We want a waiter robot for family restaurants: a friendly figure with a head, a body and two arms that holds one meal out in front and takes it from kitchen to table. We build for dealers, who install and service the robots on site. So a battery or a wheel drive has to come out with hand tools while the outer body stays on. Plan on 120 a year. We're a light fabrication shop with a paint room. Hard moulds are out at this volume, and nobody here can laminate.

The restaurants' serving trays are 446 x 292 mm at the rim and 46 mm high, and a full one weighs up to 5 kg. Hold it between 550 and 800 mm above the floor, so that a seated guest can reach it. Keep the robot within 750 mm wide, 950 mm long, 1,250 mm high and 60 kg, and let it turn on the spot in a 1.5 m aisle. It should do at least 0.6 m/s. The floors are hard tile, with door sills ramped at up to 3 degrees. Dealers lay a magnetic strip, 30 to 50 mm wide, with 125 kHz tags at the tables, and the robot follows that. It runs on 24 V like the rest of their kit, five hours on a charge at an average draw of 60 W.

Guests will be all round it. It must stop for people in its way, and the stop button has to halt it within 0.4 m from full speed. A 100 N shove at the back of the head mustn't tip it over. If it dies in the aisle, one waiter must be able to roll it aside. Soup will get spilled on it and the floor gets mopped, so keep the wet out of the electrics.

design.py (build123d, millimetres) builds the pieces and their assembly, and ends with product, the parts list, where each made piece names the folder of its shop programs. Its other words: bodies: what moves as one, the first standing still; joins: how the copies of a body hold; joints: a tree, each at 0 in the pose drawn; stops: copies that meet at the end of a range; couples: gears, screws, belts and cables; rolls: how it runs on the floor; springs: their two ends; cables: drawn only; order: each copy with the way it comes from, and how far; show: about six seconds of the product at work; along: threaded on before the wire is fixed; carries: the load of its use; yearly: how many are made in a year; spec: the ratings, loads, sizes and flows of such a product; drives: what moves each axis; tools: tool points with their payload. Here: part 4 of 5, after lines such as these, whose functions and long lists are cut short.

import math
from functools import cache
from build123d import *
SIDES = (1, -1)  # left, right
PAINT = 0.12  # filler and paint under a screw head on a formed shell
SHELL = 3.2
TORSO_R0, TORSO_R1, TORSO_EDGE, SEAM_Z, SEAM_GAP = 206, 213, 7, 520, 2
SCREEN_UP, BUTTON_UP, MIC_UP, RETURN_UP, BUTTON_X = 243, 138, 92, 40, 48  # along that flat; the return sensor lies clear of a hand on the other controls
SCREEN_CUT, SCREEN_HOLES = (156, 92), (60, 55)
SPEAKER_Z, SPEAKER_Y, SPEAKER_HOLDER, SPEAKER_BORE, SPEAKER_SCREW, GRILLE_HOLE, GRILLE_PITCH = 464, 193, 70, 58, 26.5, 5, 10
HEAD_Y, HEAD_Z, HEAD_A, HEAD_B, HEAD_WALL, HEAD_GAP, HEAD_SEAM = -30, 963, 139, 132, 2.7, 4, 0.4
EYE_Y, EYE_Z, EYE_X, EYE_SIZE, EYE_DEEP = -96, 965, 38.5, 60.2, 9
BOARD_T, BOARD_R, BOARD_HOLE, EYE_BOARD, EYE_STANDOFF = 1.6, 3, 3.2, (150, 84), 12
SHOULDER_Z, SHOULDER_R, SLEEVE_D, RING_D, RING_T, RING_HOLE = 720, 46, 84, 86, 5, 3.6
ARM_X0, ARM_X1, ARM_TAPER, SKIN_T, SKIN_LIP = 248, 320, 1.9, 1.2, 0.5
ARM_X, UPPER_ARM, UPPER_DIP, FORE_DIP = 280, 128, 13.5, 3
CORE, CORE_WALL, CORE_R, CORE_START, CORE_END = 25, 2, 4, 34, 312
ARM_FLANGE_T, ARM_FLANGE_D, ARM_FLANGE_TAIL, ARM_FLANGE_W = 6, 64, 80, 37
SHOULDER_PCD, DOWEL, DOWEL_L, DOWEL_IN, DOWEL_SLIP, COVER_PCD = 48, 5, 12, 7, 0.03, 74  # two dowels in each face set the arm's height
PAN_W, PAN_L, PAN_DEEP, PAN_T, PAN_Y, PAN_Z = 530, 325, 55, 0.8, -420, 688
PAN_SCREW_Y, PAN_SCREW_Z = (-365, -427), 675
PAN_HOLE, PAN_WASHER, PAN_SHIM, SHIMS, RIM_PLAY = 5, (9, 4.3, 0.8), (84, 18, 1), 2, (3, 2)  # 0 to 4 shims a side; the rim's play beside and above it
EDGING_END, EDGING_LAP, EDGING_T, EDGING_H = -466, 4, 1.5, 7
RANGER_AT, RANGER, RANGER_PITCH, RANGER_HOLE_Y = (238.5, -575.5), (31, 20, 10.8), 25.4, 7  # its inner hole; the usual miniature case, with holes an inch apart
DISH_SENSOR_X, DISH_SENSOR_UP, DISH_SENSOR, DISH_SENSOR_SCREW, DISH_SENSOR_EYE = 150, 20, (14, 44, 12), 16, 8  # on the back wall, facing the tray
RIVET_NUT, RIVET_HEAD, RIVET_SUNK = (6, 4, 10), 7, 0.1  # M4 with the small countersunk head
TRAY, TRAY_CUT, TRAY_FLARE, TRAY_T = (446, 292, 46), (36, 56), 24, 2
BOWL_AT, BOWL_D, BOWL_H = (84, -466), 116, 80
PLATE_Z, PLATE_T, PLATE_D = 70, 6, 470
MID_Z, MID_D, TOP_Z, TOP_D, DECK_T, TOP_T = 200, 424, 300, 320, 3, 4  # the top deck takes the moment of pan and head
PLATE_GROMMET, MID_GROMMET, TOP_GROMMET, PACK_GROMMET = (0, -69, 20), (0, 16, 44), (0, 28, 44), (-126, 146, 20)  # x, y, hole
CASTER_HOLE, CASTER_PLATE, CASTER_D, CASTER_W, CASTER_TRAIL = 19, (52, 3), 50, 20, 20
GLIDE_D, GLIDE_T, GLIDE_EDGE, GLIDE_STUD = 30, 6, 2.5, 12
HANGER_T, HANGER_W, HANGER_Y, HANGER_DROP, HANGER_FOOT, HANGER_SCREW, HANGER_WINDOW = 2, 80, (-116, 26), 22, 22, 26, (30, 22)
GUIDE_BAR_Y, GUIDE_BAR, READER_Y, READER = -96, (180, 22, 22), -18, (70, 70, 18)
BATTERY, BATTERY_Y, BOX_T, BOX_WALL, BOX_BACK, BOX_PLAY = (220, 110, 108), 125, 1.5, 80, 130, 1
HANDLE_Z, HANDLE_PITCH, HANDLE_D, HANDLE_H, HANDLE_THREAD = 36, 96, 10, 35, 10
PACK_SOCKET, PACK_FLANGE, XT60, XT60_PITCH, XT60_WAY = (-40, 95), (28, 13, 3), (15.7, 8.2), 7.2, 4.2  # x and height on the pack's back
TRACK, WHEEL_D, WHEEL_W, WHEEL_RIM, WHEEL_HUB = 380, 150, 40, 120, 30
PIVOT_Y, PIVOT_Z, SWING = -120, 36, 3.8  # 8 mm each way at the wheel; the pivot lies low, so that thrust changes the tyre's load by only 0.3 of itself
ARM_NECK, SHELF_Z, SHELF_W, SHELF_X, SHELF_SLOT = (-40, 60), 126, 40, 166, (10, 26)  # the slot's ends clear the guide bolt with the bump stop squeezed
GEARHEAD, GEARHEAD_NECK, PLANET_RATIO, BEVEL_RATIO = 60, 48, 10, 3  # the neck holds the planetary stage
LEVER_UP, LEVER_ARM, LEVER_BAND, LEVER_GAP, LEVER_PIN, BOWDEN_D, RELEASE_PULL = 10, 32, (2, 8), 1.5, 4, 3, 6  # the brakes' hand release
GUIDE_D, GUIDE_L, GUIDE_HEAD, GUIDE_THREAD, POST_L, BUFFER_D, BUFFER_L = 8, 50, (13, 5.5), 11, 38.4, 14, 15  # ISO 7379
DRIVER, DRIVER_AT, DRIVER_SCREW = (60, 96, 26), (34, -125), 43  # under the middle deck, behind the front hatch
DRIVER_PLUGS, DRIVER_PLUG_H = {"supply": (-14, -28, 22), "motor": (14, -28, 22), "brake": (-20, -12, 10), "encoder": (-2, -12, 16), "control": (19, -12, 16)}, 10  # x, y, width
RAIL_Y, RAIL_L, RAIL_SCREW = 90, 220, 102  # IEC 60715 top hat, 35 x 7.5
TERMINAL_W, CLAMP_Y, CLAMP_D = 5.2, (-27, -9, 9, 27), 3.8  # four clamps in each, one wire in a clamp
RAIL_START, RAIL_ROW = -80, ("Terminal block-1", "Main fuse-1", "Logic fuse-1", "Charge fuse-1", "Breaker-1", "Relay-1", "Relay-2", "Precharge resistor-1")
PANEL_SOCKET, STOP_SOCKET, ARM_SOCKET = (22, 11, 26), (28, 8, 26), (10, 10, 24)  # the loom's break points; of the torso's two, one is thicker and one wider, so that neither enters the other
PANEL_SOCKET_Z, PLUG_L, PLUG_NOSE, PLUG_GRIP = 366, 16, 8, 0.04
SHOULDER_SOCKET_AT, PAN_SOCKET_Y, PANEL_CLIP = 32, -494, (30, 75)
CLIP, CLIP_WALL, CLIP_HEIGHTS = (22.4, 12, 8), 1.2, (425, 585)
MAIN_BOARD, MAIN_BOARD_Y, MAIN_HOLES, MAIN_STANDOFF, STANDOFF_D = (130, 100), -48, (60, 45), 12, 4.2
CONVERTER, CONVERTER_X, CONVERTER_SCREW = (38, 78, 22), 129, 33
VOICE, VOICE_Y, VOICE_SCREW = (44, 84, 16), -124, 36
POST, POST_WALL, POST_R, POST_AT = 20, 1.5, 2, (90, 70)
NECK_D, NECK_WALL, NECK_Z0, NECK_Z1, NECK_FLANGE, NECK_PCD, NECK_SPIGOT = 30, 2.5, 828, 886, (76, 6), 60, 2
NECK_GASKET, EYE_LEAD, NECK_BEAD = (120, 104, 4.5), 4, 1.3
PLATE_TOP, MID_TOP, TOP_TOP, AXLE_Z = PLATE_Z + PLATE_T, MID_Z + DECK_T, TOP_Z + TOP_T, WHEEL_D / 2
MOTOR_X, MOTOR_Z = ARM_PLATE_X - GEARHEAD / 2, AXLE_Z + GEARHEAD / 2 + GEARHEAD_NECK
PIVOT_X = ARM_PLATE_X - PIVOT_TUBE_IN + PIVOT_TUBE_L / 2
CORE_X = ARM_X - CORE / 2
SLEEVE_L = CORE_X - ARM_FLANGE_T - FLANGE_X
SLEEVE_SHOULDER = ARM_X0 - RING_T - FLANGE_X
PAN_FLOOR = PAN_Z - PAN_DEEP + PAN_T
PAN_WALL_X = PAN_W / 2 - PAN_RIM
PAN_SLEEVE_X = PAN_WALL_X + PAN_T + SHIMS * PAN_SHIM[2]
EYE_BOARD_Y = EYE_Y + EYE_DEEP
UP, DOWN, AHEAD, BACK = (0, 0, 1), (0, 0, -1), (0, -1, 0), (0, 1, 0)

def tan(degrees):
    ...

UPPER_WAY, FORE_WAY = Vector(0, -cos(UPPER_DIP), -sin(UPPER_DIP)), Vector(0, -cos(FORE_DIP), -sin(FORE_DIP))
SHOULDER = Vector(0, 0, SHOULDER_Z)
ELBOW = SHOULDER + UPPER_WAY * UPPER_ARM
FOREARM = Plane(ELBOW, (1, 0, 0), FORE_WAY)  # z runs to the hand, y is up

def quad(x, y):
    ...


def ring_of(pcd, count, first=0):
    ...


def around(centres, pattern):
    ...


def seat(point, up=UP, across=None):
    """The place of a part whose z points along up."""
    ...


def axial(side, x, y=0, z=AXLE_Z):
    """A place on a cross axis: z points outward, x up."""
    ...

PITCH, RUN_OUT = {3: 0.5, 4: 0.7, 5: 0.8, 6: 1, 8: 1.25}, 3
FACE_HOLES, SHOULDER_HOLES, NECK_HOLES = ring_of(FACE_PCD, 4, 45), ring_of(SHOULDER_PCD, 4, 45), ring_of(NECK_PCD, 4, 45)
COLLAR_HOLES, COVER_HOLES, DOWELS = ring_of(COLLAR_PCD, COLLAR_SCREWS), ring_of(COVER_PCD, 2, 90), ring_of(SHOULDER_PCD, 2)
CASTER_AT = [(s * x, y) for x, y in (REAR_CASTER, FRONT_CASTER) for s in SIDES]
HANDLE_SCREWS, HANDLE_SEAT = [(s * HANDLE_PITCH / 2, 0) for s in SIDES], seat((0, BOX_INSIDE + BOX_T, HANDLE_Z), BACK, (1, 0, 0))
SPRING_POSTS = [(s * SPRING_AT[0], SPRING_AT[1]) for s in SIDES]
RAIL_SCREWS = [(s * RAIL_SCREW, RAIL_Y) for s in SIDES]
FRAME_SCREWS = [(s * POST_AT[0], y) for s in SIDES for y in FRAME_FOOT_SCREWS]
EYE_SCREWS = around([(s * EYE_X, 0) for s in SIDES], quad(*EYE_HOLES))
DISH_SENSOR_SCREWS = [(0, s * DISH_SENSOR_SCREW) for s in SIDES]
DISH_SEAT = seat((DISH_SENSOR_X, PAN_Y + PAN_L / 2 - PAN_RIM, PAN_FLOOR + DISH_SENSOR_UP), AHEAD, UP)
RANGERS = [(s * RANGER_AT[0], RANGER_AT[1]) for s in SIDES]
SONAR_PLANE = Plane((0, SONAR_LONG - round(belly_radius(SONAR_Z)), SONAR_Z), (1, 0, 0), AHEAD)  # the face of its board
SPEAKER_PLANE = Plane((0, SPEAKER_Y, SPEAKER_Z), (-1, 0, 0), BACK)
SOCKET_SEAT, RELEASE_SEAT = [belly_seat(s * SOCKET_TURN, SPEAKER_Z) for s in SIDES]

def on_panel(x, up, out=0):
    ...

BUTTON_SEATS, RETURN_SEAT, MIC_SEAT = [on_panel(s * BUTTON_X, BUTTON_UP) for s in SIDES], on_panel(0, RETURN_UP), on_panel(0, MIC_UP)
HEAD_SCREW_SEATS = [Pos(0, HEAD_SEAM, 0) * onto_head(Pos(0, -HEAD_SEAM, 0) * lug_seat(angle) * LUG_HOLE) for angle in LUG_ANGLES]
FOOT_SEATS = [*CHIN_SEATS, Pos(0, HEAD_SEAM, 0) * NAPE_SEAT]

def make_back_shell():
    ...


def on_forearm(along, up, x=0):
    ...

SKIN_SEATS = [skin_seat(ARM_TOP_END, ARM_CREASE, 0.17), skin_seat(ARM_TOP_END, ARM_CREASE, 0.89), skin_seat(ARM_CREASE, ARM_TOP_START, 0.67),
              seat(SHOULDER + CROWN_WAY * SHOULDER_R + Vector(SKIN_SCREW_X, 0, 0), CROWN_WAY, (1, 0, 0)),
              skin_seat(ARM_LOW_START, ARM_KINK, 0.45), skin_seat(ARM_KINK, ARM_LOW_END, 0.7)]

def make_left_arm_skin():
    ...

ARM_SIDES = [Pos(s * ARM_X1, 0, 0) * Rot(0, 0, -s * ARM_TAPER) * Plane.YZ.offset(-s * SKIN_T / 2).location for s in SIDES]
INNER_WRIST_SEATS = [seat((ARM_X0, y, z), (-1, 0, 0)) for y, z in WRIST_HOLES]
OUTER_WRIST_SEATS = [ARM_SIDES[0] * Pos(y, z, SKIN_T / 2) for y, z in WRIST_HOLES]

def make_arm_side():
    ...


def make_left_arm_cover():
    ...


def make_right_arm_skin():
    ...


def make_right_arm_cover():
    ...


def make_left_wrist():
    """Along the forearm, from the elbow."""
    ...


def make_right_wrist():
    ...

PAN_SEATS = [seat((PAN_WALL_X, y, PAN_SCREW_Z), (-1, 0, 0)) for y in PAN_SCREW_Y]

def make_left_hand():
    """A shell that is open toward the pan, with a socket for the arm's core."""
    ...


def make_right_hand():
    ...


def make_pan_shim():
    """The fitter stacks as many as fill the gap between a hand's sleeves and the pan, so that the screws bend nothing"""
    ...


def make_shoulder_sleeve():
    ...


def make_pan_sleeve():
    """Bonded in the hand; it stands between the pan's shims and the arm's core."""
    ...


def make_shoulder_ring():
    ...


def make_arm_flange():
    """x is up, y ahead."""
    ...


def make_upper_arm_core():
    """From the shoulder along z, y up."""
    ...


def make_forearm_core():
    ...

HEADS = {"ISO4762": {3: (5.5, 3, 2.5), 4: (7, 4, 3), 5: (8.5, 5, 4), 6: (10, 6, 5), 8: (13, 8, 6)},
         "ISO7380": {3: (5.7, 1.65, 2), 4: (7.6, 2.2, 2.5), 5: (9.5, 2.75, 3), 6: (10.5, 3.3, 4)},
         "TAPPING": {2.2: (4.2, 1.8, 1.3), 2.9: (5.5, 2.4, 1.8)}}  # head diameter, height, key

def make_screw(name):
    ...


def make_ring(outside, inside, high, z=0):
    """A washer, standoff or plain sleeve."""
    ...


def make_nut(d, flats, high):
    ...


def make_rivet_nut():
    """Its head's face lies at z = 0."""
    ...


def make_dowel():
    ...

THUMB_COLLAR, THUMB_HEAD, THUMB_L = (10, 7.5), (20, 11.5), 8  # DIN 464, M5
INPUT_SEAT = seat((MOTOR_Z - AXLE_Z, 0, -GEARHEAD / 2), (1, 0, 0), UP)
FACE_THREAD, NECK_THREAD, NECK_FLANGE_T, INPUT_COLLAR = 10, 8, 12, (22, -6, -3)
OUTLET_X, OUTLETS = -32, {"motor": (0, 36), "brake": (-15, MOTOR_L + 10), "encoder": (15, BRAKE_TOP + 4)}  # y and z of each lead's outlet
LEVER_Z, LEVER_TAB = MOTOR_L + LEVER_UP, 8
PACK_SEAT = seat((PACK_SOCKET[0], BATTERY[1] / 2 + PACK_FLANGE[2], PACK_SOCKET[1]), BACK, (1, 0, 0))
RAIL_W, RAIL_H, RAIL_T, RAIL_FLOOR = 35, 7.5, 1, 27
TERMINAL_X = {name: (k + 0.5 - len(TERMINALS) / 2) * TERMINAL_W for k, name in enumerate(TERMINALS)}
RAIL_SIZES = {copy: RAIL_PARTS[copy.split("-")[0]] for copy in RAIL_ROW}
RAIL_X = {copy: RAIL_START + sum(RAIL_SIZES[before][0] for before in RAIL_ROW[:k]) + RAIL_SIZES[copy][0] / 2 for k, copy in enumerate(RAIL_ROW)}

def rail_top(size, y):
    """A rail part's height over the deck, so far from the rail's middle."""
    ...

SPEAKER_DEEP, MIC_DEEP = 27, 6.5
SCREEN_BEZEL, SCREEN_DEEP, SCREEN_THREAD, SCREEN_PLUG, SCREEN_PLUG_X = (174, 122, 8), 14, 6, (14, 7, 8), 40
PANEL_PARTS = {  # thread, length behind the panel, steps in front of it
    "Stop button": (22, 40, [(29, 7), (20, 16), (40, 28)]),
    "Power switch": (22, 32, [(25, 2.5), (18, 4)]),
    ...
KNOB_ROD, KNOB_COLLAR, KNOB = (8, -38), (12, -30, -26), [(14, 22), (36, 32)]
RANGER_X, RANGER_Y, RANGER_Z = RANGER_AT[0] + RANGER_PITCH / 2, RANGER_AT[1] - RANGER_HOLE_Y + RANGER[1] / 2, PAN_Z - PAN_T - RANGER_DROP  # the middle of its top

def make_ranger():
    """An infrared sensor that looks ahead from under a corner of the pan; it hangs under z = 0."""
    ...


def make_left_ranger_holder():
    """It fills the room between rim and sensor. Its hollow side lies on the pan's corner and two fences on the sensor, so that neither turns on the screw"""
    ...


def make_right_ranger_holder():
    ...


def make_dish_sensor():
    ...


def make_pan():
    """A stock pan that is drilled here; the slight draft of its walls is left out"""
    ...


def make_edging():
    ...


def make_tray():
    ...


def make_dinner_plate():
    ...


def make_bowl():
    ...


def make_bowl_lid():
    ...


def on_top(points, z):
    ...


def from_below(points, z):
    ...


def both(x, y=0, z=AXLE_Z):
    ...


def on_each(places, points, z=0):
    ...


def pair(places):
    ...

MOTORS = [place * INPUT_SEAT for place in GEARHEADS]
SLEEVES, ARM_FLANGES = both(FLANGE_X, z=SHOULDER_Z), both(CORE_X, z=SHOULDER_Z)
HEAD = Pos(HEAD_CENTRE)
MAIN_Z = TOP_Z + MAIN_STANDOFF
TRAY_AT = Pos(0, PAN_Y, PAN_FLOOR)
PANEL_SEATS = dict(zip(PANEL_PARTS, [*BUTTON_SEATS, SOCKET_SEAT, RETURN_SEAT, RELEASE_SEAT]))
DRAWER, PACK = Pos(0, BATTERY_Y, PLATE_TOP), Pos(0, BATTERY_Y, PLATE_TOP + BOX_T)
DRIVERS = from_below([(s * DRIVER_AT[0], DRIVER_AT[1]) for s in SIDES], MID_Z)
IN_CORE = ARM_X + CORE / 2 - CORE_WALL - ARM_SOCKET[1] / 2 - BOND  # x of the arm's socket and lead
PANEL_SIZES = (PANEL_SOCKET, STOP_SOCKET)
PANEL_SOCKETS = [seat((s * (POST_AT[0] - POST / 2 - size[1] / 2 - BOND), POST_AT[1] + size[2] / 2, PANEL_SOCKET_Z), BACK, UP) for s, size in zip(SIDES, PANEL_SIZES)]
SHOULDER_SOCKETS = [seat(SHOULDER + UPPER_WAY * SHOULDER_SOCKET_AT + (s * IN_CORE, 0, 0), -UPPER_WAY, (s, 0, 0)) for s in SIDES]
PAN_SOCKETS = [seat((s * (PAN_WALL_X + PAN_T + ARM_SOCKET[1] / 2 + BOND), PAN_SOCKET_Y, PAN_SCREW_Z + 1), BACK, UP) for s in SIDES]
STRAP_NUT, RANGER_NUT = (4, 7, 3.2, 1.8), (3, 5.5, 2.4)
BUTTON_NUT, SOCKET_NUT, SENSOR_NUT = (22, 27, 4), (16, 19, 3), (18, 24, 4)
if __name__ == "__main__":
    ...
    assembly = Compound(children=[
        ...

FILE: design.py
        HEAD * Pos(0, HEAD_SEAM, 0) * make_back_shell(),  # Back shell-1
        *[HEAD * at * Pos(0, 0, PAINT) * make_screw("TAPPING 2.9x9.5") for at in HEAD_SCREW_SEATS],  # Head screw
        *[HEAD * at * Pos(0, 0, PAINT) * make_screw("ISO7380 M3x8") for at in FOOT_SEATS],  # Head foot screw
        *[at * make_shoulder_sleeve() for at in SLEEVES],  # Shoulder sleeve
        *[at * make_dowel() for sleeve in SLEEVES for z in (DOWEL_IN - DOWEL_L, SLEEVE_L - DOWEL_IN) for at in on_each([sleeve], DOWELS, z)],  # Dowel
        *[at * Pos(0, 0, SLEEVE_SHOULDER) * make_shoulder_ring() for at in SLEEVES],  # Shoulder ring
        Location() * make_left_arm_cover(),  # Left arm cover-1
        Location() * make_right_arm_cover(),  # Right arm cover-1
        *[at * make_screw("ISO7380 M3x12") for at in on_each(both(ARM_X0 + SKIN_T, z=SHOULDER_Z), COVER_HOLES)],  # Cover screw
        *[axial(1, s * (CORE_X - ARM_FLANGE_T / 2), z=SHOULDER_Z) * make_arm_flange() for s in SIDES],  # Arm flange
        *[seat(SHOULDER + (s * ARM_X, 0, 0), UPPER_WAY, (1, 0, 0)) * make_upper_arm_core() for s in SIDES],  # Upper arm core
        *[FOREARM.location * Pos(s * ARM_X, 0, 0) * make_forearm_core() for s in SIDES],  # Forearm core
        *[axial(s, CORE_X + RIVET_SUNK, y, PAN_SCREW_Z) * make_rivet_nut() for s in SIDES for y in PAN_SCREW_Y],  # Rivet nut
        *[at * make_screw("ISO4762 M6x100") for at in on_each(ARM_FLANGES, SHOULDER_HOLES)],  # Shoulder screw
        FOREARM.location * Pos(ARM_X, 0, 0) * make_left_wrist(),  # Left wrist-1
        FOREARM.location * Pos(-ARM_X, 0, 0) * make_right_wrist(),  # Right wrist-1
        *[at * make_screw("TAPPING 2.9x9.5") for at in pair(INNER_WRIST_SEATS) + pair(OUTER_WRIST_SEATS)],  # Wrist screw
        Location() * make_left_arm_skin(),  # Left arm skin-1
        Location() * make_right_arm_skin(),  # Right arm skin-1
        *[at * make_arm_side() for at in ARM_SIDES],  # Arm side
        *[at * make_screw("TAPPING 2.9x6.5") for at in pair(SKIN_SEATS)],  # Skin screw
        Location() * make_left_hand(),  # Left hand-1
        Location() * make_right_hand(),  # Right hand-1
        Location() * make_pan(),  # Pan-1
        *[axial(s, PAN_SLEEVE_X, y, PAN_SCREW_Z) * make_pan_sleeve() for s in SIDES for y in PAN_SCREW_Y],  # Pan sleeve
        *[seat((s * (PAN_WALL_X + PAN_T + k * PAN_SHIM[2]), sum(PAN_SCREW_Y) / 2, PAN_SCREW_Z), (s, 0, 0), BACK) * make_pan_shim() for k in range(SHIMS) for s in SIDES],  # Pan shim
        *[at * make_ring(*PAN_WASHER) for at in pair(PAN_SEATS)],  # Pan washer
        *[at * Pos(0, 0, PAN_WASHER[2]) * make_screw("ISO7380 M4x25") for at in pair(PAN_SEATS)],  # Pan screw
        Location() * make_edging(),  # Edging-1
        Location() * make_left_ranger_holder(),  # Left ranger holder-1
        Location() * make_right_ranger_holder(),  # Right ranger holder-1
        Pos(RANGER_X, RANGER_Y, RANGER_Z) * make_ranger(),  # Left ranger-1
        Pos(-RANGER_X, RANGER_Y, RANGER_Z) * make_ranger(),  # Right ranger-1
        *[at * make_screw("ISO7380 M3x20") for at in on_top(RANGERS, PAN_Z)],  # Ranger screw
        *[at * make_nut(*RANGER_NUT) for at in from_below(RANGERS, RANGER_Z - RANGER[2])],  # Ranger nut
        DISH_SEAT * Pos(0, 0, -PAN_T) * make_dish_sensor(),  # Dish sensor-1
        *[at * make_screw("ISO7380 M3x6") for at in on_each([DISH_SEAT], DISH_SENSOR_SCREWS)],  # Dish sensor screw
        TRAY_AT * make_tray(),  # Serving tray-1
        Pos(0, 0, PAN_FLOOR + TRAY_T) * make_dinner_plate(),  # Dinner plate-1
        Pos(*BOWL_AT, PAN_FLOOR + TRAY_T) * make_bowl(),  # Bowl-1
        Pos(*BOWL_AT, PAN_FLOOR + TRAY_T + BOWL_H) * make_bowl_lid(),  # Bowl lid-1
    ])


# ---------------------------------------------------------------- leads

MAIN_PLUGS = {  # on the main board: x, y, series. Two of one series and size have the same voltage and pin order; the pack's alone is a JST VH; those of the Micro-Fit series latch
    "right driver": (-43, 42, "Micro-Fit"), "guide bar": (-25, 42, "XH"), "relays": (-2, 42, "Micro-Fit"), "tag reader": (21, 42, "XH"), "left driver": (40, 42, "Micro-Fit"),
    "stop": (-53, 29, "Micro-Fit"), "release": (-38, 29, "Micro-Fit"), "charger": (-25, 29, "PH"), "return": (20, 29, "XH"), "screen": (34, 29, "PH"), "supply": (52, 29, "XH"),
    "pack volts": (55, -22, "VH"),
    "right ranger": (-46, -42, "Micro-Fit"), "edge": (-34, -42, "PH"), "sonar": (-22, -42, "XH"), "eyes": (-5, -42, "XH"), "voice": (10, -42, "PH"), "left ranger": (24, -42, "Micro-Fit"), "dish": (40, -42, "XH"),
}
EYE_PLUG = (0, 0)


def lead(d, colour, points, swings=None, count=1, bend=3.5):
    """A cable by its corners, each rounded to a radius of bend diameters; its first points may ride on a swing arm."""
    line, through = [Vector(p) for p in points], []
    ways = [(b - a).normalized() for a, b in zip(line, line[1:])]
    through.append((line[0], ways[0]))
    for corner, a, b in zip(line[1:], ways, ways[1:]):
        run = bend * d * tan(a.get_angle(b) / 2)
        through += [(corner - a * run, a), (corner + b * run, b)]
    through.append((line[-1], ways[-1]))
    return {"d": d, "finish": colour + " rubber", "through": [[swings if swings and k < count else "frame", [round(v, 2) for v in p], [round(v, 3) for v in way]] for k, (p, way) in enumerate(through)]}


def plug(name, high, dx=0):
    """From a plug of the main board, straight up to this height."""
    x, y, _ = MAIN_PLUGS[name]
    return [(x + dx, MAIN_BOARD_Y + y, z) for z in (MAIN_Z + BOARD_T, high)]


def atop(copy, dx, dy, high):
    """From the top of a rail part, straight up to this height."""
    x, y = RAIL_X[copy] + dx, RAIL_Y + dy
    return [(x, y, MID_TOP + rail_top(RAIL_SIZES[copy], dy)), (x, y, high)]


def clamp(terminal, k, high):
    return atop("Terminal block-1", TERMINAL_X[terminal], CLAMP_Y[k], high)


def link(d, a, b, rise):
    """A single wire that arches between two clamps: (terminal, its clamp) or (rail part, x, y)."""
    start, end = [(clamp if len(at) == 2 else atop)(*at, MID_TOP + rise) for at in (a, b)]
    return lead(d, "red", start + end[::-1])


def shaft(grommet, way, z0, z1):
    """Through one of the numbered ways of a grommet."""
    x, y = around([grommet[:2]], [*ring_of(28, 10), *ring_of(10, 3)])[way]
    return [(x, y, z0), (x, y, z1)]


def onto(x, y, z, high):
    return [(x, y, high), (x, y, z)]


def behind(place, deep, run=30, x=0):
    """Into the back of a panel part."""
    return [(place * Pos(x, 0, -deep - k)).position for k in (run, 0)]


def up_post(side, way, to):
    """Up a rear post through its clips, in one of four ways."""
    return [(side * (POST_AT[0] - POST / 2 - CLIP[2] / 2), POST_AT[1] + 5 * (way - 1.5), z) for z in (CLIP_HEIGHTS[0] - 22, to)]


def tail(socket, size, run, x=0, y=0):
    """Into the back of a socket."""
    return [(socket * Pos(x, y, -size[2] - k)).position for k in (run, 0)]


def grip(socket, run, x=0, y=0):
    """Out of the plug that sits in a socket."""
    return [(socket * Pos(x, y, PLUG_L + k)).position for k in (0, run)]


def from_pack(s, end):
    """From a pin of the battery's socket through its plug, slack round the pack's corner, through the deck and over to the rail."""
    x, y, _ = PACK_GROMMET
    pin, out = [(PACK * PACK_SEAT * Pos(s * XT60_PITCH / 2, 0, z)).position for z in (-PLUG_NOSE - 1, PLUG_L + 20 + 2 * s)]
    low, inward = pin.Z + 2 * s, (x + 30, y - 24 + 3 * s)
    return [pin, out, (x + 3 * s, BATTERY_Y + 64, low), (x + 3 * s, y, low), (x + 3 * s, y, MID_TOP + 21), (*inward, MID_TOP + 23), (*inward, end[1][2]), *end[::-1]]


def from_motor(k, name, turn):
    """Down beside the motor, through the deck's window."""
    y, z = OUTLETS[name]
    return [(MOTORS[k] * Pos(OUTLET_X, y, up)).position for up in (z, turn)]


def into_driver(k, name, drop):
    x, y, _ = DRIVER_PLUGS[name]
    return [(DRIVERS[k] * Pos(x, y, DRIVER[2] + DRIVER_PLUG_H + down)).position for down in (drop, 0)]


def to_panel(d, colour, start, k, way, end):
    """Two leads: from the loom to a socket on a rear post, and from its plug up through a clip in the upper torso."""
    socket, up, x = PANEL_SOCKETS[k], 5 * (way - 1.5), -SIDES[k] * (PANEL_CLIP[0] + 5 * (way - 1.5))
    out = grip(socket, 26 - up, up)
    clip = [on_panel(x, PANEL_CLIP[1] + along, -SHELL - CLIP[2] / 2).position for along in (-25, 25)]
    return [lead(d, colour, [*start(PANEL_SOCKET_Z + up), *tail(socket, PANEL_SIZES[k], 24, up)]), lead(d, colour, [*out, (out[1].X, out[1].Y, SEAM_Z - 20), *clip, *end])]


def under(name):
    """From over a clip round into the back of a button."""
    place, deep = PANEL_SEATS[name], PANEL_PARTS[name][1]
    return [on_panel(-place.position.X, PANEL_CLIP[1] + 25, -deep - 20).position, *behind(place, deep, 20)]


def to_shoulder(k, way, y):
    """Up a rear post, into the cross tube and through the sleeve to the arm's plug."""
    s, (back, turn) = SIDES[k], grip(SHOULDER_SOCKETS[k], SHOULDER_SOCKET_AT - PLUG_L - 2, 0, SIDES[k] * y)
    return [*up_post(s, way, OVER_CLIPS), (2 * s, turn.Y + 2 + y, SHOULDER_Z - 60), (2 * s, turn.Y + 2 + y, turn.Z), turn, back]


def bowden(k):
    """From a brake's lever through its lug, slack under the top deck, up past that deck's rim and into the release knob."""
    s, side = SIDES[k], NAMED[SIDES[k]]
    x, (approach, end) = s * (MOTOR_X + LEVER_ARM), behind(RELEASE_SEAT, -KNOB_ROD[1], BOWDEN_RUN_IN + 4 * s, s * BOWDEN_D / 2)
    rising = [(s * BOWDEN_RISE[0], BOWDEN_RISE[1], z) for z in (HIGH_RUN, approach.Z - 7 * (1 + s))]
    cable = lead(BOWDEN_D, "black", [(x, 0, MOTOR_Z + LEVER_Z), (x, 0, HIGH_RUN), *rising, approach, end], side + " swing", 2, BOWDEN_BEND)
    cable["through"][0][0], cable["through"][-1][0] = side + " brake lever", "brake release"
    return cable


def down_arm(k):
    """From the shoulder's socket down the core, outside the rivet nuts, and through the hand to the pan's plug."""
    x, end = SIDES[k] * IN_CORE, on_forearm(CORE_END + 2, 0).Y
    return [tail(SHOULDER_SOCKETS[k], ARM_SOCKET, 0)[0], ELBOW + (x, 0, 0), (x, end, PAN_SCREW_Z + 1), *grip(PAN_SOCKETS[k], 20)[::-1]]


CONVERTER_TOP, VOICE_TOP = TOP_TOP + CONVERTER[2], TOP_TOP + VOICE[2]
UNDER_RUN, LOW_RUN, MID_RUN, HIGH_RUN, LOOM = MID_Z - 44, MID_TOP + 58, MID_TOP + 72, MID_TOP + 84, MAIN_Z + 42  # heights at which leads cross the decks
SENSOR_LEAD_Z, PAN_LEAD_Z, OVER_CLIPS = PLATE_Z - HANGER_DROP - 13, PAN_FLOOR - PAN_T - CLIP[2] / 2, CLIP_HEIGHTS[1] + 25
DISH_PLUG = (DISH_SEAT * Pos(-DISH_SENSOR[0] / 2, 0, -PAN_T - DISH_SENSOR[2] / 2)).position
DISH_TAIL, EDGE_TAIL = [tail(socket, ARM_SOCKET, 13, -2)[::-1] for socket in PAN_SOCKETS]
BOWDEN_RISE, BOWDEN_RUN_IN, BOWDEN_BEND = (146, 96), 60, 10  # a Bowden cable's bends have a radius of ten diameters
NAMED = {1: "left", -1: "right"}

# Rails and who is on them:
#   pack 25.6 V, 20 Ah: battery > its plug, behind the rear hatch > main fuse 20 A > terminal "pack", 2.5 mm2. Its minus goes to the terminals "minus", which are bonded to the chassis.
#   motor rail 24 V, 2 x 3.5 A rated, 2 x 8 A peak: "pack" > relay 1, pole 1 > relay 2, pole 1 > breaker 16 A > "motor" > both drivers, 1.5 mm2 each.
#   The precharge resistor lies across relay 2's pole: relay 1 closes onto 1.3 A, and relay 2 half a second later onto charged capacitors.
#   switched 24 V, 2 A: "pack" > logic fuse 3 A > "fused" > power switch > "switched" > both converters and the pack's sense lead.
#   brake rail 24 V, 2 x 0.2 A: "switched" > relay 1, pole 2 > relay 2, pole 2 > "brake" > third core of each driver's supply > brake coil > the driver's brake output > minus.
#   charging 29.2 V, 6 A: charge socket > "charge" > charge fuse 7.5 A > "pack", 1 mm2.
#   12 V, 3 A: converter > touch screen, voice module.      5 V, 5 A: converter > main board, fuse 1.5 A and clamp diode > sensors, eyes, relay coils.
#   Each motor (phases, Hall sensors), its brake and its encoder go to their driver; each driver takes speed, direction and enable from the main board,
#   ramps at 0.5 m/s2 to the controller's cap of 0.65 m/s, and lifts its brake only while it is enabled.
#   Stop: 5 V > the brake release's switch > each of the stop button's two contacts > one relay's coil > its transistor on the main board. Either relay cuts motors and brakes,
#   and either contact drops the drivers' enable through a gate, without the firmware; the logic stays on. The power switch drops both coils.
#   The controller reads both mirror contacts before each start, and closes neither relay while one sticks.
#   The brakes' springs then stop the robot, as they do when it is switched off or a fuse blows: 2 x 0.1 N m x 30 / 75 mm = 80 N, which is 0.2 m from full speed.
#   They hold it on a 3 degree ramp (30 N). The knob on the back lifts both without current, and it then rolls by hand with about 30 N.
#   The charger's plug bridges the socket's two spare pins. Behind a suppressor, 10k and a zener, that line goes to the controller and shuts the gates before both transistors.
#   Rangers are high only while the way is clear, so that a dead or unplugged one stops the robot; they are switched off and must read low before each start.
#   The pan's edging is a contact edge, read through its end resistor: pressed or cut off, it stops the drive, as does a wheel that lags its command for 0.2 s.
#   The return sensor counts only after the dish sensor has seen the tray go, and the robot speaks and waits 3 s before it leaves.
#   Guide bar, tag reader, sonar, both rangers, edging, dish sensor, return sensor, screen, voice module and eye board each have their plug on the main board.
#   Speaker and microphone hang on the voice module.
#   The upper torso's leads part at two unlike plugs behind the service door; each arm's lead parts at the shoulder and at the pan. All six latch.
#   Of the terminals' 40 clamps, 27 take one wire each: minus 8 of 12, pack 4 of 4, switched 5 of 8, motor 3, brake 3, fused 2 and charge 2 of 4.
# A lead of several cores is drawn as one round cable that ends at its plus clamp, and its plug on a board is left out
CABLES = [
    lead(3.6, "red", from_pack(1, atop("Main fuse-1", 0, 36, MID_RUN))), lead(3.6, "black", from_pack(-1, clamp("minus 3", 3, LOW_RUN))),
    link(3.6, ("Main fuse-1", 0, -36), ("pack", 0), 58), link(3.6, ("pack", 3), ("Relay-1", -7, 35), 80), link(3.6, ("Relay-1", -7, -35), ("Relay-2", -7, -35), 60),
    link(3.6, ("Relay-2", -7, 29), ("Breaker-1", 0, 29), 63), link(3.6, ("Breaker-1", 0, -27), ("motor", 0), 72),
    link(2, ("Relay-2", -7, -30), ("Precharge resistor-1", 0, -25), 54), link(2, ("Precharge resistor-1", 0, 25), ("Relay-2", -7, 35), 54),
    link(2.5, ("pack", 1), ("Logic fuse-1", 0, -18), 72), link(2.5, ("Logic fuse-1", 0, 24), ("fused", 3), 52), link(2.5, ("pack", 2), ("Charge fuse-1", 0, 20), 72), link(2.5, ("Charge fuse-1", 0, -24), ("charge", 0), 52),
    link(2, ("switched 2", 0), ("Relay-1", 7, -23), 82), link(2, ("Relay-1", 7, 23), ("Relay-2", 7, 23), 54), link(2, ("Relay-2", 7, -23), ("brake", 0), 87),
    lead(3, "green", [*clamp("minus 1", 1, MID_RUN + 4), *onto(*RAIL_SCREWS[1], MID_TOP + RAIL_T + HEADS["ISO7380"][3][1], MID_RUN + 4)]),
    *[lead(6, "grey", [*clamp("motor", 1 + k, MID_RUN + 16 * k), *shaft(MID_GROMMET, 5 * k, MID_RUN + 16 * k, UNDER_RUN - 8), *into_driver(k, "supply", 27)]) for k in range(2)],
    *[lead(6, "black", [*from_motor(k, "motor", 16), (s * 32, -30, UNDER_RUN - 24), *into_driver(k, "motor", 36)], NAMED[s] + " swing") for k, s in enumerate(SIDES)],
    *[lead(d, "grey", [*from_motor(k, name, 26), (s * 46, -50, UNDER_RUN + 5 * d - 12), *into_driver(k, name, 20)], NAMED[s] + " swing", 2) for k, s in enumerate(SIDES) for name, d in (("brake", 3), ("encoder", 4))],
    *[lead(4, "grey", [*plug(NAMED[s] + " driver", LOOM), *shaft(TOP_GROMMET, 10 + 2 * k, LOOM, HIGH_RUN), *shaft(MID_GROMMET, 10 + 2 * k, LOW_RUN - 14, UNDER_RUN + 8), *into_driver(k, "control", 46)]) for k, s in enumerate(SIDES)],
    *[lead(3.5, "grey", [*plug(name, LOOM), *shaft(TOP_GROMMET, way, LOOM, HIGH_RUN), *shaft(MID_GROMMET, way, LOW_RUN - 14, AXLE_Z + 70), *onto(x, PLATE_GROMMET[1], SENSOR_LEAD_Z, AXLE_Z + 40), (x, y, SENSOR_LEAD_Z)])
      for name, way, x, y in (("guide bar", 7, -3, GUIDE_BAR_Y + GUIDE_BAR[1] / 2), ("tag reader", 9, 3, READER_Y - READER[1] / 2))],
    *[lead(3.5, "grey", [*plug("relays", LOOM + 6, -6 * s), *atop(f"Relay-{k + 1}", -7, 0, LOOM + 6)[::-1]]) for k, s in enumerate(SIDES)],
    lead(3, "red", [*plug("pack volts", LOOM + 20), *clamp("switched 2", 1, LOOM + 20)[::-1]]),
    lead(3, "grey", [*plug("release", LOOM + 14), *[(RELEASE_SEAT * Pos(0, y, 8 - PANEL_PARTS["Brake release"][1])).position for y in (40, PANEL_PARTS["Brake release"][0] / 2)]]),
    bowden(0), bowden(1),
    *[lead(4, "grey", [*clamp("switched 1", 2 - k, LOOM - 6), (s * 60, 36, LOOM - 6), *onto(s * CONVERTER_X, 18, CONVERTER_TOP, LOOM - 6)]) for k, s in enumerate(SIDES)],
    lead(4, "grey", [*plug("supply", LOOM), *onto(CONVERTER_X, -18, CONVERTER_TOP, LOOM)]),
    lead(5, "black", [*clamp("charge", 2, SPEAKER_Z - 30), *behind(SOCKET_SEAT, PANEL_PARTS["Charge socket"][1], x=3)]),
    lead(3, "grey", [*plug("charger", LOOM + 10), *behind(SOCKET_SEAT, PANEL_PARTS["Charge socket"][1], x=-4)]),
    *to_panel(4, "grey", lambda z: [*clamp("fused", 2, z), (40, 33, z)], 0, 3, under("Power switch")),
    *to_panel(4, "grey", lambda z: plug("screen", z), 0, 1, behind(on_panel(-SCREEN_PLUG_X, SCREEN_UP), SCREEN_DEEP + SCREEN_PLUG[2], 22)),
    *to_panel(3, "black", lambda z: plug("return", z), 0, 0, under("Return sensor")),
    *to_panel(4, "grey", lambda z: plug("stop", z), 1, 3, under("Stop button")),
    *to_panel(4, "grey", lambda z: onto(-CONVERTER_X, -18, CONVERTER_TOP, z)[::-1], 1, 1, behind(on_panel(SCREEN_PLUG_X, SCREEN_UP), SCREEN_DEEP + SCREEN_PLUG[2], 22)),
    *[cable for s, colour in zip(SIDES, ("red", "black")) for cable in to_panel(1.6, colour, lambda z: onto(6 + 2 * s, VOICE_Y, VOICE_TOP, z)[::-1], 1, s / 5, behind(MIC_SEAT, MIC_DEEP, 16, 2 * s))],
    lead(3, "grey", [*onto(-CONVERTER_X, 0, CONVERTER_TOP, LOOM)[::-1], (-66, -36, LOOM), *onto(-22, VOICE_Y, VOICE_TOP, LOOM)]),
    lead(3, "grey", [*plug("voice", LOOM + 16), *onto(-12, VOICE_Y + 10, VOICE_TOP, LOOM + 16)]),
    *[lead(1.8, colour, [*onto(22 + 2 * s, VOICE_Y, VOICE_TOP, LOOM + 34)[::-1], *up_post(1, 3 - s / 5, SPEAKER_Z), *behind(SPEAKER_PLANE.location, SPEAKER_DEEP, x=-6 * s)]) for s, colour in zip(SIDES, ("red", "black"))],
    lead(3.5, "grey", [*plug("sonar", LOOM + 24), *behind(SONAR_PLANE.location, BOARD_T + 7, x=6)]),
    lead(EYE_LEAD, "grey", [*plug("eyes", LOOM + 30), *up_post(-1, 2, SHOULDER_Z + 20), (0, 0, NECK_Z0 - 30), (0, 0, EYE_Z), (0, EYE_BOARD_Y + BOARD_T, EYE_Z)]),
    *[lead(3, "black", [*plug(name, LOOM + 42), *to_shoulder(k, way, y)]) for name, k, way, y in (("left ranger", 0, 1, 2), ("dish", 0, 0, -2), ("edge", 1, 1, 2), ("right ranger", 1, 0, -2))],
    *[lead(3.5, "black", down_arm(k)) for k in range(2)],
    *[lead(3, "black", [tail(socket, ARM_SOCKET, 0, 2)[0], (socket.position.X, RANGER_Y + RANGER[1] / 2, socket.position.Z + 2)]) for socket in PAN_SOCKETS],
    lead(2, "black", [*EDGE_TAIL, (EDGING_T - PAN_W / 2, EDGE_TAIL[1].Y - 14, PAN_Z + EDGING_T - EDGING_H)]),
    lead(3, "black", [*DISH_TAIL, (DISH_TAIL[1].X, DISH_TAIL[1].Y, PAN_LEAD_Z), (DISH_PLUG.X, EDGING_END, PAN_LEAD_Z), (DISH_PLUG.X, DISH_PLUG.Y, PAN_LEAD_Z), DISH_PLUG]),
]


# ---------------------------------------------------------------- pieces

def one(name, k=0):
    return f"{name}-{k + 1}"


def many(name, count, batch=0):
    return [one(name, batch * count + k) for k in range(count)]


def thread(d, at, to, male=False, pitch=None):
    return {"male": male, "d": d, "pitch": pitch or PITCH[d], "from": list(at), "to": list(to)}


def threads(d, points, z0, z1):
    return [thread(d, (x, y, z0), (x, y, z1)) for x, y in points]


def made(material, finish, *names, **more):
    return {name: {"folder": name.lower().replace(" ", "_"), "material": material, "finish": finish, **more} for name in names}

def bought(name, finish, grams, material=None, **more):
    return {"bought": name, "finish": finish, "grams": grams, **({"material": material} if material else {}), **more}


def standard(name, *pieces):
    return {piece: {"bought": name, **({"finish": "stainless steel"} if name.startswith("ISO7380") else {})} for piece in pieces}


def panel_part(piece, name, finish, grams):
    d, behind_panel, _ = PANEL_PARTS[piece]
    return {piece: bought(name, finish, grams, threads=[thread(d, (0, 0, 0), (0, 0, -min(behind_panel, 12)), True, 1)])}


SILVER, RED, DEEP_RED, GREY = "#c3c6cf paint", "#7c0f2c paint", "#700014 paint", "dark grey paint"
GEARHEAD_NAME = "right-angle gearbox 30:1 (planetary 10:1, then bevel 3:1), 60 square, 12 mm keyed hollow output, lip seals"
MOTOR_NAME = "brushless servo motor 24 V 60 W 3000 rpm with Hall sensors, 500-line encoder and spring-applied brake 24 V 5 W 0.1 N m with hand release lever"
RELEASE_NAME = "twist-lock pull knob M16 with two Bowden cables and a normally closed switch 1 A"
CASTER_NAME, WHEEL_NAME = "swivel castor 50 mm, plate 52 x 52, 35 kg", "drive wheel 150 x 40, polyurethane on aluminium, 15 mm keyed bore"
SONAR_NAME, SCREEN_NAME = "ultrasonic ranger module HC-SR04 5 V 15 mA", "7 inch serial touch screen 12 V 4 W"
RANGER_NAME, EYE_NAME = "diffuse infrared sensor 31 x 20 x 10.8, to 80 cm, PNP, on while clear, 5 V 30 mA", "red LED matrix module 8 x 8, 60 mm, 2 V 160 mA"

PIECES = {
    **made("mild steel S235", GREY, "Bottom plate", "Middle deck", "Top deck", "Pivot tube", "Frame foot", "Front post", "Rear post", "Shoulder gusset",
           "Cross tube", "Shoulder flange", "Collar deck", "Neck post", "Neck flange", "Arm flange", "Upper arm core", "Forearm core", "Head foot", "Counterweight"),
    **made("structural steel S355", GREY, "Left motor bracket", "Right motor bracket"),
    **made("mild steel S235", "zinc steel", "Pivot support", "Skirt bracket", "Drawer guide", "Drawer lip"),
    **made("steel DC01", GREY, "Battery box", "Battery strap"),
    **made("steel DC01", SILVER, "Left arm skin", "Right arm skin", "Arm side", "Left arm cover", "Right arm cover"),
    **made("free-cutting steel 11SMnPb30", "zinc steel", "Lower pillar", "Upper pillar", "Spring post", "Skid leg"),
    **made("free-cutting steel 11SMnPb30", "blackened steel", "Bearing spacer", "Wheel spacer"),
    **made("steel C45", "blackened steel", "Axle", "Pivot pin"),
    **made("spring steel", "blackened steel", "Spring"),
    **made("aluminium 6061-T6", "aluminium", "Bearing housing", "Shoulder sleeve", "Pan sleeve"),
    **made("aluminium 5052-H32", "aluminium", "Sensor hanger", "Splash guard", "Pan shim"),
    **made("aluminium 5052-H32", DEEP_RED, "Eye bracket"),
    **made("aluminium 5052-H32", SILVER, "Collar"),
    **made("acetal (POM)", "#dfe3cf plastic", "Shoulder ring"),
    **made("foam", "black foam", "Battery pad", "Neck gasket"),
    **made("ABS", RED, "Skirt", "Hatch"),
    **made("ABS", SILVER, "Lower torso", "Upper torso", "Service door"),
    **made("ABS", SILVER, "Face shell", "Back shell", inside=DEEP_RED),
    **made("ABS", "grey plastic", "Waist band", "Band spacer"),
    **made("acrylic", "#b00014 clear", "Visor"),
    **made("resin", SILVER, "Left wrist", "Right wrist", "Left hand", "Right hand"),
    **made("PA12", "dark grey plastic", "Upper hatch tab", "Lower hatch tab", "Door tab", "Sonar holder", "Speaker holder", "Head lug", "Left ranger holder", "Right ranger holder", "Spring seat"),
    **made("FR4", "green plastic", "Main board"), **made("FR4", "#700014 plastic", "Eye board"),
    **standard("ISO4762 M8x16", "Pillar screw", "Skid screw"), **standard("ISO4762 M6x100", "Shoulder screw"), **standard("ISO4762 M6x16", "Axle screw"), **standard("ISO4762 M6x12", "Post screw", "Frame screw"),
    **standard("ISO4762 M6x10", "Support screw"), **standard("ISO4762 M5x20", "Housing screw"), **standard("ISO4762 M5x10", "Pin screw"), **standard("ISO4762 M4x12", "Motor screw"),
    **standard("ISO4762 M6x30", "Weight screw"), **standard("ISO4762 M3x10", "Seat screw"), "Pan washer": {"bought": "ISO7089 M4", "finish": "stainless steel"},
    **standard("ISO7380 M5x10", "Neck screw"), **standard("ISO7380 M5x8", "Caster screw", "Hanger screw", "Guard screw"),
    **standard("ISO7380 M4x25", "Pan screw"), **standard("ISO7380 M4x16", "Waist screw"), **standard("ISO7380 M4x10", "Collar screw", "Drawer guide screw"),
    **standard("ISO7380 M4x8", "Sensor screw", "Bracket screw", "Handle screw"), **standard("ISO7380 M3x20", "Ranger screw"),
    **standard("ISO7380 M3x12", "Cover screw"), **standard("ISO7380 M3x8", "Screen screw", "Visor screw", "Head foot screw"), **standard("ISO7380 M3x5", "Rail screw"),
    **standard("ISO7380 M3x6", "Driver screw", "Module screw", "Main board screw", "Eye board screw", "Eye bracket screw", "Dish sensor screw"),
    **standard("TAPPING 2.9x9.5", "Hatch screw", "Door screw", "Speaker screw", "Head screw", "Wrist screw"), **standard("TAPPING 2.9x6.5", "Skin screw"), **standard("TAPPING 2.2x6.5", "Sonar screw"),
    **standard("CLINCH M6", "Frame nut"), **standard("STUD M4x10", "Strap stud"), **standard("ISO10511 M4", "Strap nut"),
    **standard("ISO4032 M3", "Visor nut", "Ranger nut"), **standard("ISO2338 5x12", "Dowel"), **standard("STANDOFF M3x12", "Main standoff", "Eye standoff"), **standard("BEARING 6002", "Bearing outer ring", "Bearing inner ring"),
    "Pin washer": bought("washer ISO 7093, 5.3 x 15 x 1.2", "zinc steel", 1.5, "steel"),
    "Waist washer": bought("washer ISO 7093, 4.3 x 12 x 1", "zinc steel", 0.8, "steel"),
    "Rivet nut": bought("rivet nut M4 x 10, small countersunk head", "zinc steel", 1.2, "steel", threads=threads(4, [(0, 0)], 0, RIVET_NUT[2])),  # drawn without the bulge behind the wall
    "Axle washer": bought("shaft end washer 6.6 x 24 x 2", "zinc steel", 6.5, "steel"),
    "Gearhead key": bought("parallel key DIN 6885 A 4 x 4 x 20", "steel", 2.4, "steel C45"),
    "Wheel key": bought("parallel key DIN 6885 A 5 x 5 x 20", "steel", 3.7, "steel C45"),
    "Guide bolt": bought("shoulder screw ISO 7379 8 x 50, M6", "blackened steel", 28, "steel", threads=[thread(6, (0, 0, GUIDE_L), (0, 0, GUIDE_L + GUIDE_THREAD), True)]),
    "Battery screw": bought("knurled thumb screw DIN 464 M5 x 8 with a nylon locking patch", "zinc steel", 15, "steel", threads=[thread(5, (0, 0, 0), (0, 0, -THUMB_L), True)]),
    "Drawer handle": bought("bow handle 10 mm, 96 centres, M4", "aluminium", 30, "aluminium", threads=threads(4, HANDLE_SCREWS, 0, HANDLE_THREAD)),
    "Pivot bush": bought("flanged bush 10 x 14 x 14, oil-filled sintered bronze", "bronze", 9, "sintered bronze"),
    "Glide": bought("machine glide 30 x 6, PTFE on a steel back, stud M8 x 12", "grey plastic", 20, threads=[thread(8, (0, 0, 0), (0, 0, GLIDE_STUD), True)]),
    "Bump stop": bought("polyurethane buffer 14 x 8.2 x 15, 90 Shore A", "black rubber", 2, "rubber"),
    "Small grommet": bought("grommet for a 20 mm hole", "black rubber", 2, "rubber"),
    "Pack grommet": bought("grommet for a 20 mm hole in 3 mm sheet", "black rubber", 2, "rubber"),
    "Grommet": bought("grommet for a 44 mm hole in 3 mm sheet", "black rubber", 4, "rubber"),
    "Top grommet": bought("grommet for a 44 mm hole in 4 mm sheet", "black rubber", 4, "rubber"),
    "Tube grommet": bought("grommet for a 16 mm hole", "black rubber", 1, "rubber"),
    "Neck bush": bought("slit sealing grommet for a 25 mm bore and a 4 mm cable", "black rubber", 7, "rubber"),
    "Cable clip": bought("self-adhesive cable tie mount with its tie", "black plastic", 1, "PA6"),
    "Waist foam": bought("self-adhesive soft foam tape 9 x 6, 1220 long", "black foam", 4, "foam"),
    "Caster plate": bought(CASTER_NAME, "zinc steel", 75, "steel"), "Caster fork": bought(CASTER_NAME, "zinc steel", 80, "steel"), "Caster wheel": bought(CASTER_NAME, "grey plastic", 45, "PA6"),
    "Wheel hub": bought(WHEEL_NAME, "aluminium", 510, "aluminium"), "Tyre": bought(WHEEL_NAME, "dark grey rubber", 300, "rubber"),
    "Gearhead": bought(GEARHEAD_NAME, "aluminium", 1150, "aluminium", threads=threads(5, FACE_HOLES, 0, -FACE_THREAD) + [thread(4, *[(INPUT_SEAT * Pos(x, y, -z)).position for z in (0, NECK_THREAD)]) for x, y in FACE_HOLES]),
    "Gearhead output": bought(GEARHEAD_NAME, "steel", 220, "steel"), "Gearhead carrier": bought(GEARHEAD_NAME, "steel", 150, "steel"), "Gearhead input": bought(GEARHEAD_NAME, "steel", 40, "steel"),
    "Motor stator": bought(MOTOR_NAME, "black paint", 440, "aluminium"), "Motor rotor": bought(MOTOR_NAME, "steel", 190, "steel"),
    "Motor brake": bought(MOTOR_NAME, "blackened steel", 230, "steel"), "Brake lever": bought(MOTOR_NAME, "zinc steel", 12, "steel"), "Encoder": bought(MOTOR_NAME, "black plastic", 40),
    "Battery": bought("LiFePO4 battery pack 24 V 20 Ah with protection board and thermistor", "blue plastic", 5000),
    "Battery plug": bought("XT60 plug", "yellow plastic", 5, "PA6"),
    **{f"{name} {half}": bought(f"keyed latching in-line {half}, {kind}", colour + " plastic", grams, "PA6") for half in ("socket", "plug")
       for name, kind, colour, grams in (("Panel", "12 ways in two rows, 5 A", "black", 4), ("Stop", "10 ways in one row, 3 A", "white", 4), ("Arm", "6 ways, splashproof, 2 A", "black", 2))},
    "Motor driver": bought("brushless motor driver 24 V 10 A with encoder input, current limit and brake output", "black paint", 220, "aluminium"),
    "Rail": bought("top-hat rail IEC 60715 35 x 7.5, 220 long", "zinc steel", 78, "steel"),
    "Main fuse": bought("clip-on fuse holder with fuse 20 A", "white plastic", 65), "Precharge resistor": bought("clip-on wirewound resistor 22 ohm 10 W", "grey plastic", 25),
    "Relay": bought("clip-on power relay, 2 poles 25 A and a force-guided normally closed mirror contact, coil 5 V 1 W", "blue plastic", 90),
    "Logic fuse": bought("clip-on fuse terminal with fuse 3 A", "black plastic", 18), "Charge fuse": bought("clip-on fuse terminal with fuse 7.5 A", "black plastic", 18),
    "Breaker": bought("clip-on DC circuit breaker 16 A", "white plastic", 110), "Terminal block": bought("row of 10 clip-on four-wire terminals 2.5 mm2, 24 A, with jumpers and end plate", "grey plastic", 110),
    "5 V converter": bought("DC converter module 24 V to 5 V 5 A", "aluminium", 85), "12 V converter": bought("DC converter module 24 V to 12 V 3 A", "aluminium", 85),
    "Voice module": bought("speech recognition and playback module 12 V 3 W", "black plastic", 60),
    "Guide bar": bought("magnetic guide sensor, 16 Hall points, 5 V 60 mA", "black plastic", 160, threads=threads(4, [(s * HANGER_SCREW, 0) for s in SIDES], 0, -8)),
    "Tag reader": bought("RFID reader module 125 kHz 5 V 80 mA", "black plastic", 90, threads=threads(4, [(s * HANGER_SCREW, 0) for s in SIDES], 0, -8)),
    "Sonar": bought(SONAR_NAME, "aluminium", 8), "Sonar mesh": bought(SONAR_NAME, "black plastic", 0.3),
    "Speaker": bought("speaker 66 mm 8 ohm 3 W", "black paint", 95), "Microphone": bought("electret microphone capsule 9.7 mm", "black plastic", 1),
    "Touch screen": bought(SCREEN_NAME, "black plastic", 330, threads=threads(3, quad(*SCREEN_HOLES), 0, SCREEN_THREAD)), "Screen glass": bought(SCREEN_NAME, "#16283c plastic", 35),
    **panel_part("Stop button", "emergency stop switch 22 mm, two normally closed contacts, 6 A", "red plastic", 55),
    **panel_part("Power switch", "latching power switch 22 mm, 24 V 5 A", "stainless steel", 30),
    **panel_part("Charge socket", "GX16 charge socket with four shrouded female contacts, 7 A", "chrome", 12),
    **panel_part("Return sensor", "photoelectric sensor M18, background suppression fixed at 30 mm, 5 V 25 mA", "black plastic", 25),
    **panel_part("Brake release", RELEASE_NAME, "chrome", 55), "Release knob": bought(RELEASE_NAME, "black plastic", 30),
    "Sensor nut": bought("panel nut M18 x 1", "black plastic", 2, threads=[thread(18, (0, 0, 0), (0, 0, SENSOR_NUT[2]), pitch=1)]),
    "Button nut": bought("panel nut M22 x 1", "black plastic", 3, threads=[thread(22, (0, 0, 0), (0, 0, BUTTON_NUT[2]), pitch=1)]),
    "Socket nut": bought("panel nut M16 x 1", "chrome", 3, threads=[thread(16, (0, 0, 0), (0, 0, SOCKET_NUT[2]), pitch=1)]),
    "Eye": bought(EYE_NAME, "black plastic", 16), "Eye dots": bought(EYE_NAME, "#ff2030 plastic", 6),
    **{name: bought(RANGER_NAME, "#2a0c10 plastic", 12) for name in ("Left ranger", "Right ranger")},
    "Dish sensor": bought("reflective photo sensor 5 V 20 mA", "black plastic", 9, threads=threads(3, DISH_SENSOR_SCREWS, 0, -7)),
    "Pan": bought("Gastronorm pan GN 1/1, 55 deep, drilled", "stainless steel", 1400, "stainless steel 304"),  # bought plain; its nine holes are drilled by hand from a template
    "Edging": bought("push-on rubber contact edge for 0.8 mm sheet, 760 long, with 8k2 end resistor", "black rubber", 32, "rubber"),
    "Serving tray": bought("serving tray 446 x 292", "#5b3b3d plastic", 380, "PP", prop=True), "Dinner plate": bought("divided dinner plate", "white plastic", 300, "melamine", prop=True),
    "Bowl": bought("soup bowl 116 mm", "white plastic", 250, "porcelain", prop=True), "Bowl lid": bought("lid of the soup bowl", "white plastic", 150, "porcelain", prop=True),
}

# ---------------------------------------------------------------- bodies, joints, joins

LEVER_RATIO = math.degrees(1 / LEVER_ARM)
BODIES, JOINTS, STOPS, COUPLES, DRIVES, SPRINGS, JOINS = {"frame": []}, [], [], [], [], [], []
for k, s in enumerate(SIDES):
    side, Side = NAMED[s], NAMED[s].title()
    BODIES[side + " swing"] = [one(Side + " motor bracket"), *[one(n, k) for n in ("Pivot tube", "Bearing housing", "Gearhead", "Motor stator", "Motor brake", "Encoder", "Spring seat")],
                               *many("Pivot bush", 2, k), *many("Bearing outer ring", 2, k), *many("Motor screw", 4, k), *many("Housing screw", 4, k), *many("Seat screw", 2, k)]
    BODIES[side + " wheel"] = [*[one(n, k) for n in ("Axle", "Bearing spacer", "Wheel spacer", "Gearhead key", "Wheel key", "Wheel hub", "Tyre", "Axle washer", "Axle screw", "Gearhead output")], *many("Bearing inner ring", 2, k)]
    BODIES[side + " carrier"], BODIES[side + " rotor"] = [one("Gearhead carrier", k)], [one("Motor rotor", k), one("Gearhead input", k)]
    BODIES[side + " brake lever"] = [one("Brake lever", k)]
    JOINTS += [
        {"name": side + " swing", "type": "hinge", "on": "frame", "moves": side + " swing", "at": [s * PIVOT_X, PIVOT_Y, PIVOT_Z], "axis": [1, 0, 0], "range": [-SWING, SWING]},
        {"name": side + " wheel", "type": "hinge", "on": side + " swing", "moves": side + " wheel", "at": [s * TRACK / 2, 0, AXLE_Z], "axis": [1, 0, 0]},
        *[{"name": side + stage, "type": "hinge", "on": side + " swing", "moves": side + stage, "at": [s * MOTOR_X, 0, MOTOR_Z], "axis": [0, 0, 1]} for stage in (" carrier", " rotor")],
        {"name": side + " brake lever", "type": "hinge", "on": side + " swing", "moves": side + " brake lever", "at": [s * MOTOR_X, 0, MOTOR_Z + LEVER_Z], "axis": [0, -s, 0], "range": [0, RELEASE_PULL * LEVER_RATIO]},
    ]
    STOPS += [{"joint": side + " swing", "at": at, "between": [copy, one(n, k)]} for at, copy, n in ((-SWING, one(Side + " motor bracket"), "Guide bolt"), (SWING, one("Spring seat", k), "Bump stop"))]
    COUPLES += [{"follows": side + " carrier", "drive": side + " wheel", "ratio": s * BEVEL_RATIO, "between": [one("Gearhead carrier", k), one("Gearhead output", k)], "unit": True},
                {"follows": side + " rotor", "drive": side + " carrier", "ratio": PLANET_RATIO, "between": [one("Gearhead input", k), one("Gearhead carrier", k)], "unit": True},
                {"follows": side + " brake lever", "drive": "brake release", "ratio": LEVER_RATIO, "cable": True}]
    DRIVES.append({"joint": side + " wheel", "by": [one("Motor stator", k), one("Motor rotor", k)], "rated": 4.2, "peak": 8.4, "speed": 600, "brake": True})  # 0.19 N m x 30 x 0.75; 100 rpm
    SPRINGS.append({"copy": one("Spring", k), "from": ["frame", [*SPRING_POSTS[k], MID_Z]], "to": [side + " swing", [*SPRING_POSTS[k], SHELF_Z]]})
    JOINS += [[one(Side + " motor bracket"), one("Pivot tube", k), "weld"], [one("Frame foot", k), one("Front post", k), "weld"], [one("Frame foot", k), one("Rear post", k), "weld"],  # MIG fillets
              *[[one(post, k), other, "weld"] for post in ("Front post", "Rear post") for other in (one("Shoulder gusset", k), one("Collar deck"))],
              [one("Cross tube"), one("Shoulder gusset", k), "weld"], [one("Cross tube"), one("Shoulder flange", k), "weld"],
              [one("Arm flange", k), one("Upper arm core", k), "weld"], [one("Upper arm core", k), one("Forearm core", k), "weld"],
              [one(Side + " arm skin"), one("Arm side", k), "weld"],  # TIG, ground flush
              *[[copy, one(host, k), "press"] for name, count, host in (("Pivot bush", 2, "Pivot tube"), ("Bearing inner ring", 2, "Axle"), ("Dowel", 4, "Shoulder sleeve")) for copy in many(name, count, k)],
              *[[copy, one("Forearm core", k), "crimp"] for copy in many("Rivet nut", 2, k)], *[[copy, one("Rear post", k), "glue"] for copy in many("Cable clip", 2, k)],
              [one("Bump stop", k), one("Spring post", k), "glue"], [one("Eye", k), one("Eye board"), "solder"], [one("Strap stud", k), one("Battery box"), "press"],
              *[[copy, one(Side + " hand"), "glue"] for copy in many("Pan sleeve", 2, k)],
              [("Panel socket-1", "Stop socket-1")[k], one("Rear post", k), "glue"], [one("Arm socket", k), one("Upper arm core", k), "glue"], [one("Arm socket", 2 + k), one("Pan"), "glue"],
              [one("Cable clip", 5 + k), one("Upper torso"), "glue"], [one("Battery pad", 1 + k), one("Battery box"), "glue"]]
for k, (x, y) in enumerate(CASTER_AT):
    fork, wheel = f"caster {k + 1} swivel", f"caster {k + 1} wheel"
    BODIES[fork], BODIES[wheel] = [one("Caster fork", k)], [one("Caster wheel", k)]
    JOINTS += [{"name": fork, "type": "hinge", "on": "frame", "moves": fork, "at": [x, y, PLATE_Z], "axis": [0, 0, 1]},
               {"name": wheel, "type": "hinge", "on": fork, "moves": wheel, "at": [x, y + CASTER_TRAIL, CASTER_D / 2], "axis": [1, 0, 0]}]
BODIES["brake release"] = ["Release knob-1"]
JOINTS.append({"name": "brake release", "type": "slide", "on": "frame", "moves": "brake release", "at": list(RELEASE_SEAT.position), "axis": list(Plane(RELEASE_SEAT).z_dir), "range": [0, RELEASE_PULL],
               "holds_by": ["Release knob-1", "Brake release-1"]})
STOPS += [{"joint": "brake release", "at": at, "between": ["Release knob-1", "Brake release-1"]} for at in (0, RELEASE_PULL)]
BODIES["meal"] = [one(n) for n in ("Serving tray", "Dinner plate", "Bowl", "Bowl lid")]
JOINTS.append({"name": "meal", "type": "slide", "on": "frame", "moves": "meal", "at": [0, PAN_Y, PAN_FLOOR], "axis": [0, 0, 1], "range": [0, 140], "loose": True})
JOINS += [
    ["Neck post-1", "Collar deck-1", "weld"], ["Neck post-1", "Neck flange-1", "weld"],  # all round, watertight
    *[[copy, "Top deck-1", "press"] for copy in many("Main standoff", 4) + many("Frame nut", len(FRAME_SCREWS))], *[[copy, "Eye bracket-1", "press"] for copy in many("Eye standoff", len(EYE_SCREWS))],
    ["Small grommet-1", "Bottom plate-1", "snap"], ["Grommet-1", "Middle deck-1", "snap"], ["Top grommet-1", "Top deck-1", "snap"], ["Tube grommet-1", "Cross tube-1", "snap"], ["Pack grommet-1", "Middle deck-1", "snap"],
    ["Battery plug-1", "Battery-1", "press"], *[[one(name + " plug", k), one(name + " socket", k), "snap"] for name, count in (("Panel", 1), ("Stop", 1), ("Arm", 4)) for k in range(count)],
    *[[copy, "Neck post-1", "press"] for copy in many("Neck bush", 2)], ["Cable clip-5", "Pan-1", "glue"], *[[copy, "Lower torso-1", "glue"] for copy in many("Door tab", 4)],
    *[[copy, "Rail-1", "clamp"] for copy in RAIL_ROW],  # each grips the rail with its own sprung foot, which is drawn rigid
    ["Battery pad-1", "Battery strap-1", "glue"],
    ["Edging-1", "Pan-1", "glue"],
    *[[copy, "Skirt-1", "glue"] for copy in many("Upper hatch tab", 6) + many("Lower hatch tab", 6)],
    *[[one(name), "Lower torso-1", "glue"] for name in ("Band spacer", "Sonar holder", "Speaker holder")], ["Microphone-1", "Upper torso-1", "glue"],
    ["Waist band-1", "Band spacer-1", "glue"], ["Waist foam-1", "Waist band-1", "glue"], ["Neck gasket-1", "Collar deck-1", "glue"],
    *[[copy, "Face shell-1", "glue"] for copy in ("Visor-1", *many("Head lug", 4))],
    ["Dinner plate-1", "Serving tray-1", "rests"], ["Bowl-1", "Serving tray-1", "rests"], ["Bowl lid-1", "Bowl-1", "rests"],
]


# ---------------------------------------------------------------- order of assembly

def put(copies, way=None, travel=40):
    step = {"put": [copies] if isinstance(copies, str) else copies}
    return {**step, "from": [round(v, 4) for v in way], "travel": travel} if way else step


def each(copies, places, travel=25, way=1):
    """Screws and the like, each along the axis of its place."""
    return [put(copy, Plane(place).z_dir * way, travel) for copy, place in zip(copies, places)]


def group(name, steps, way, travel):
    return [{"group": name, "steps": steps}, put("@" + name, way, travel)]


def plug_in(copy, socket, aside):
    return {"put": [copy], "path": [[round((PLUG_NOSE + 2) * v, 3) for v in Plane(socket).z_dir], list(aside)]}
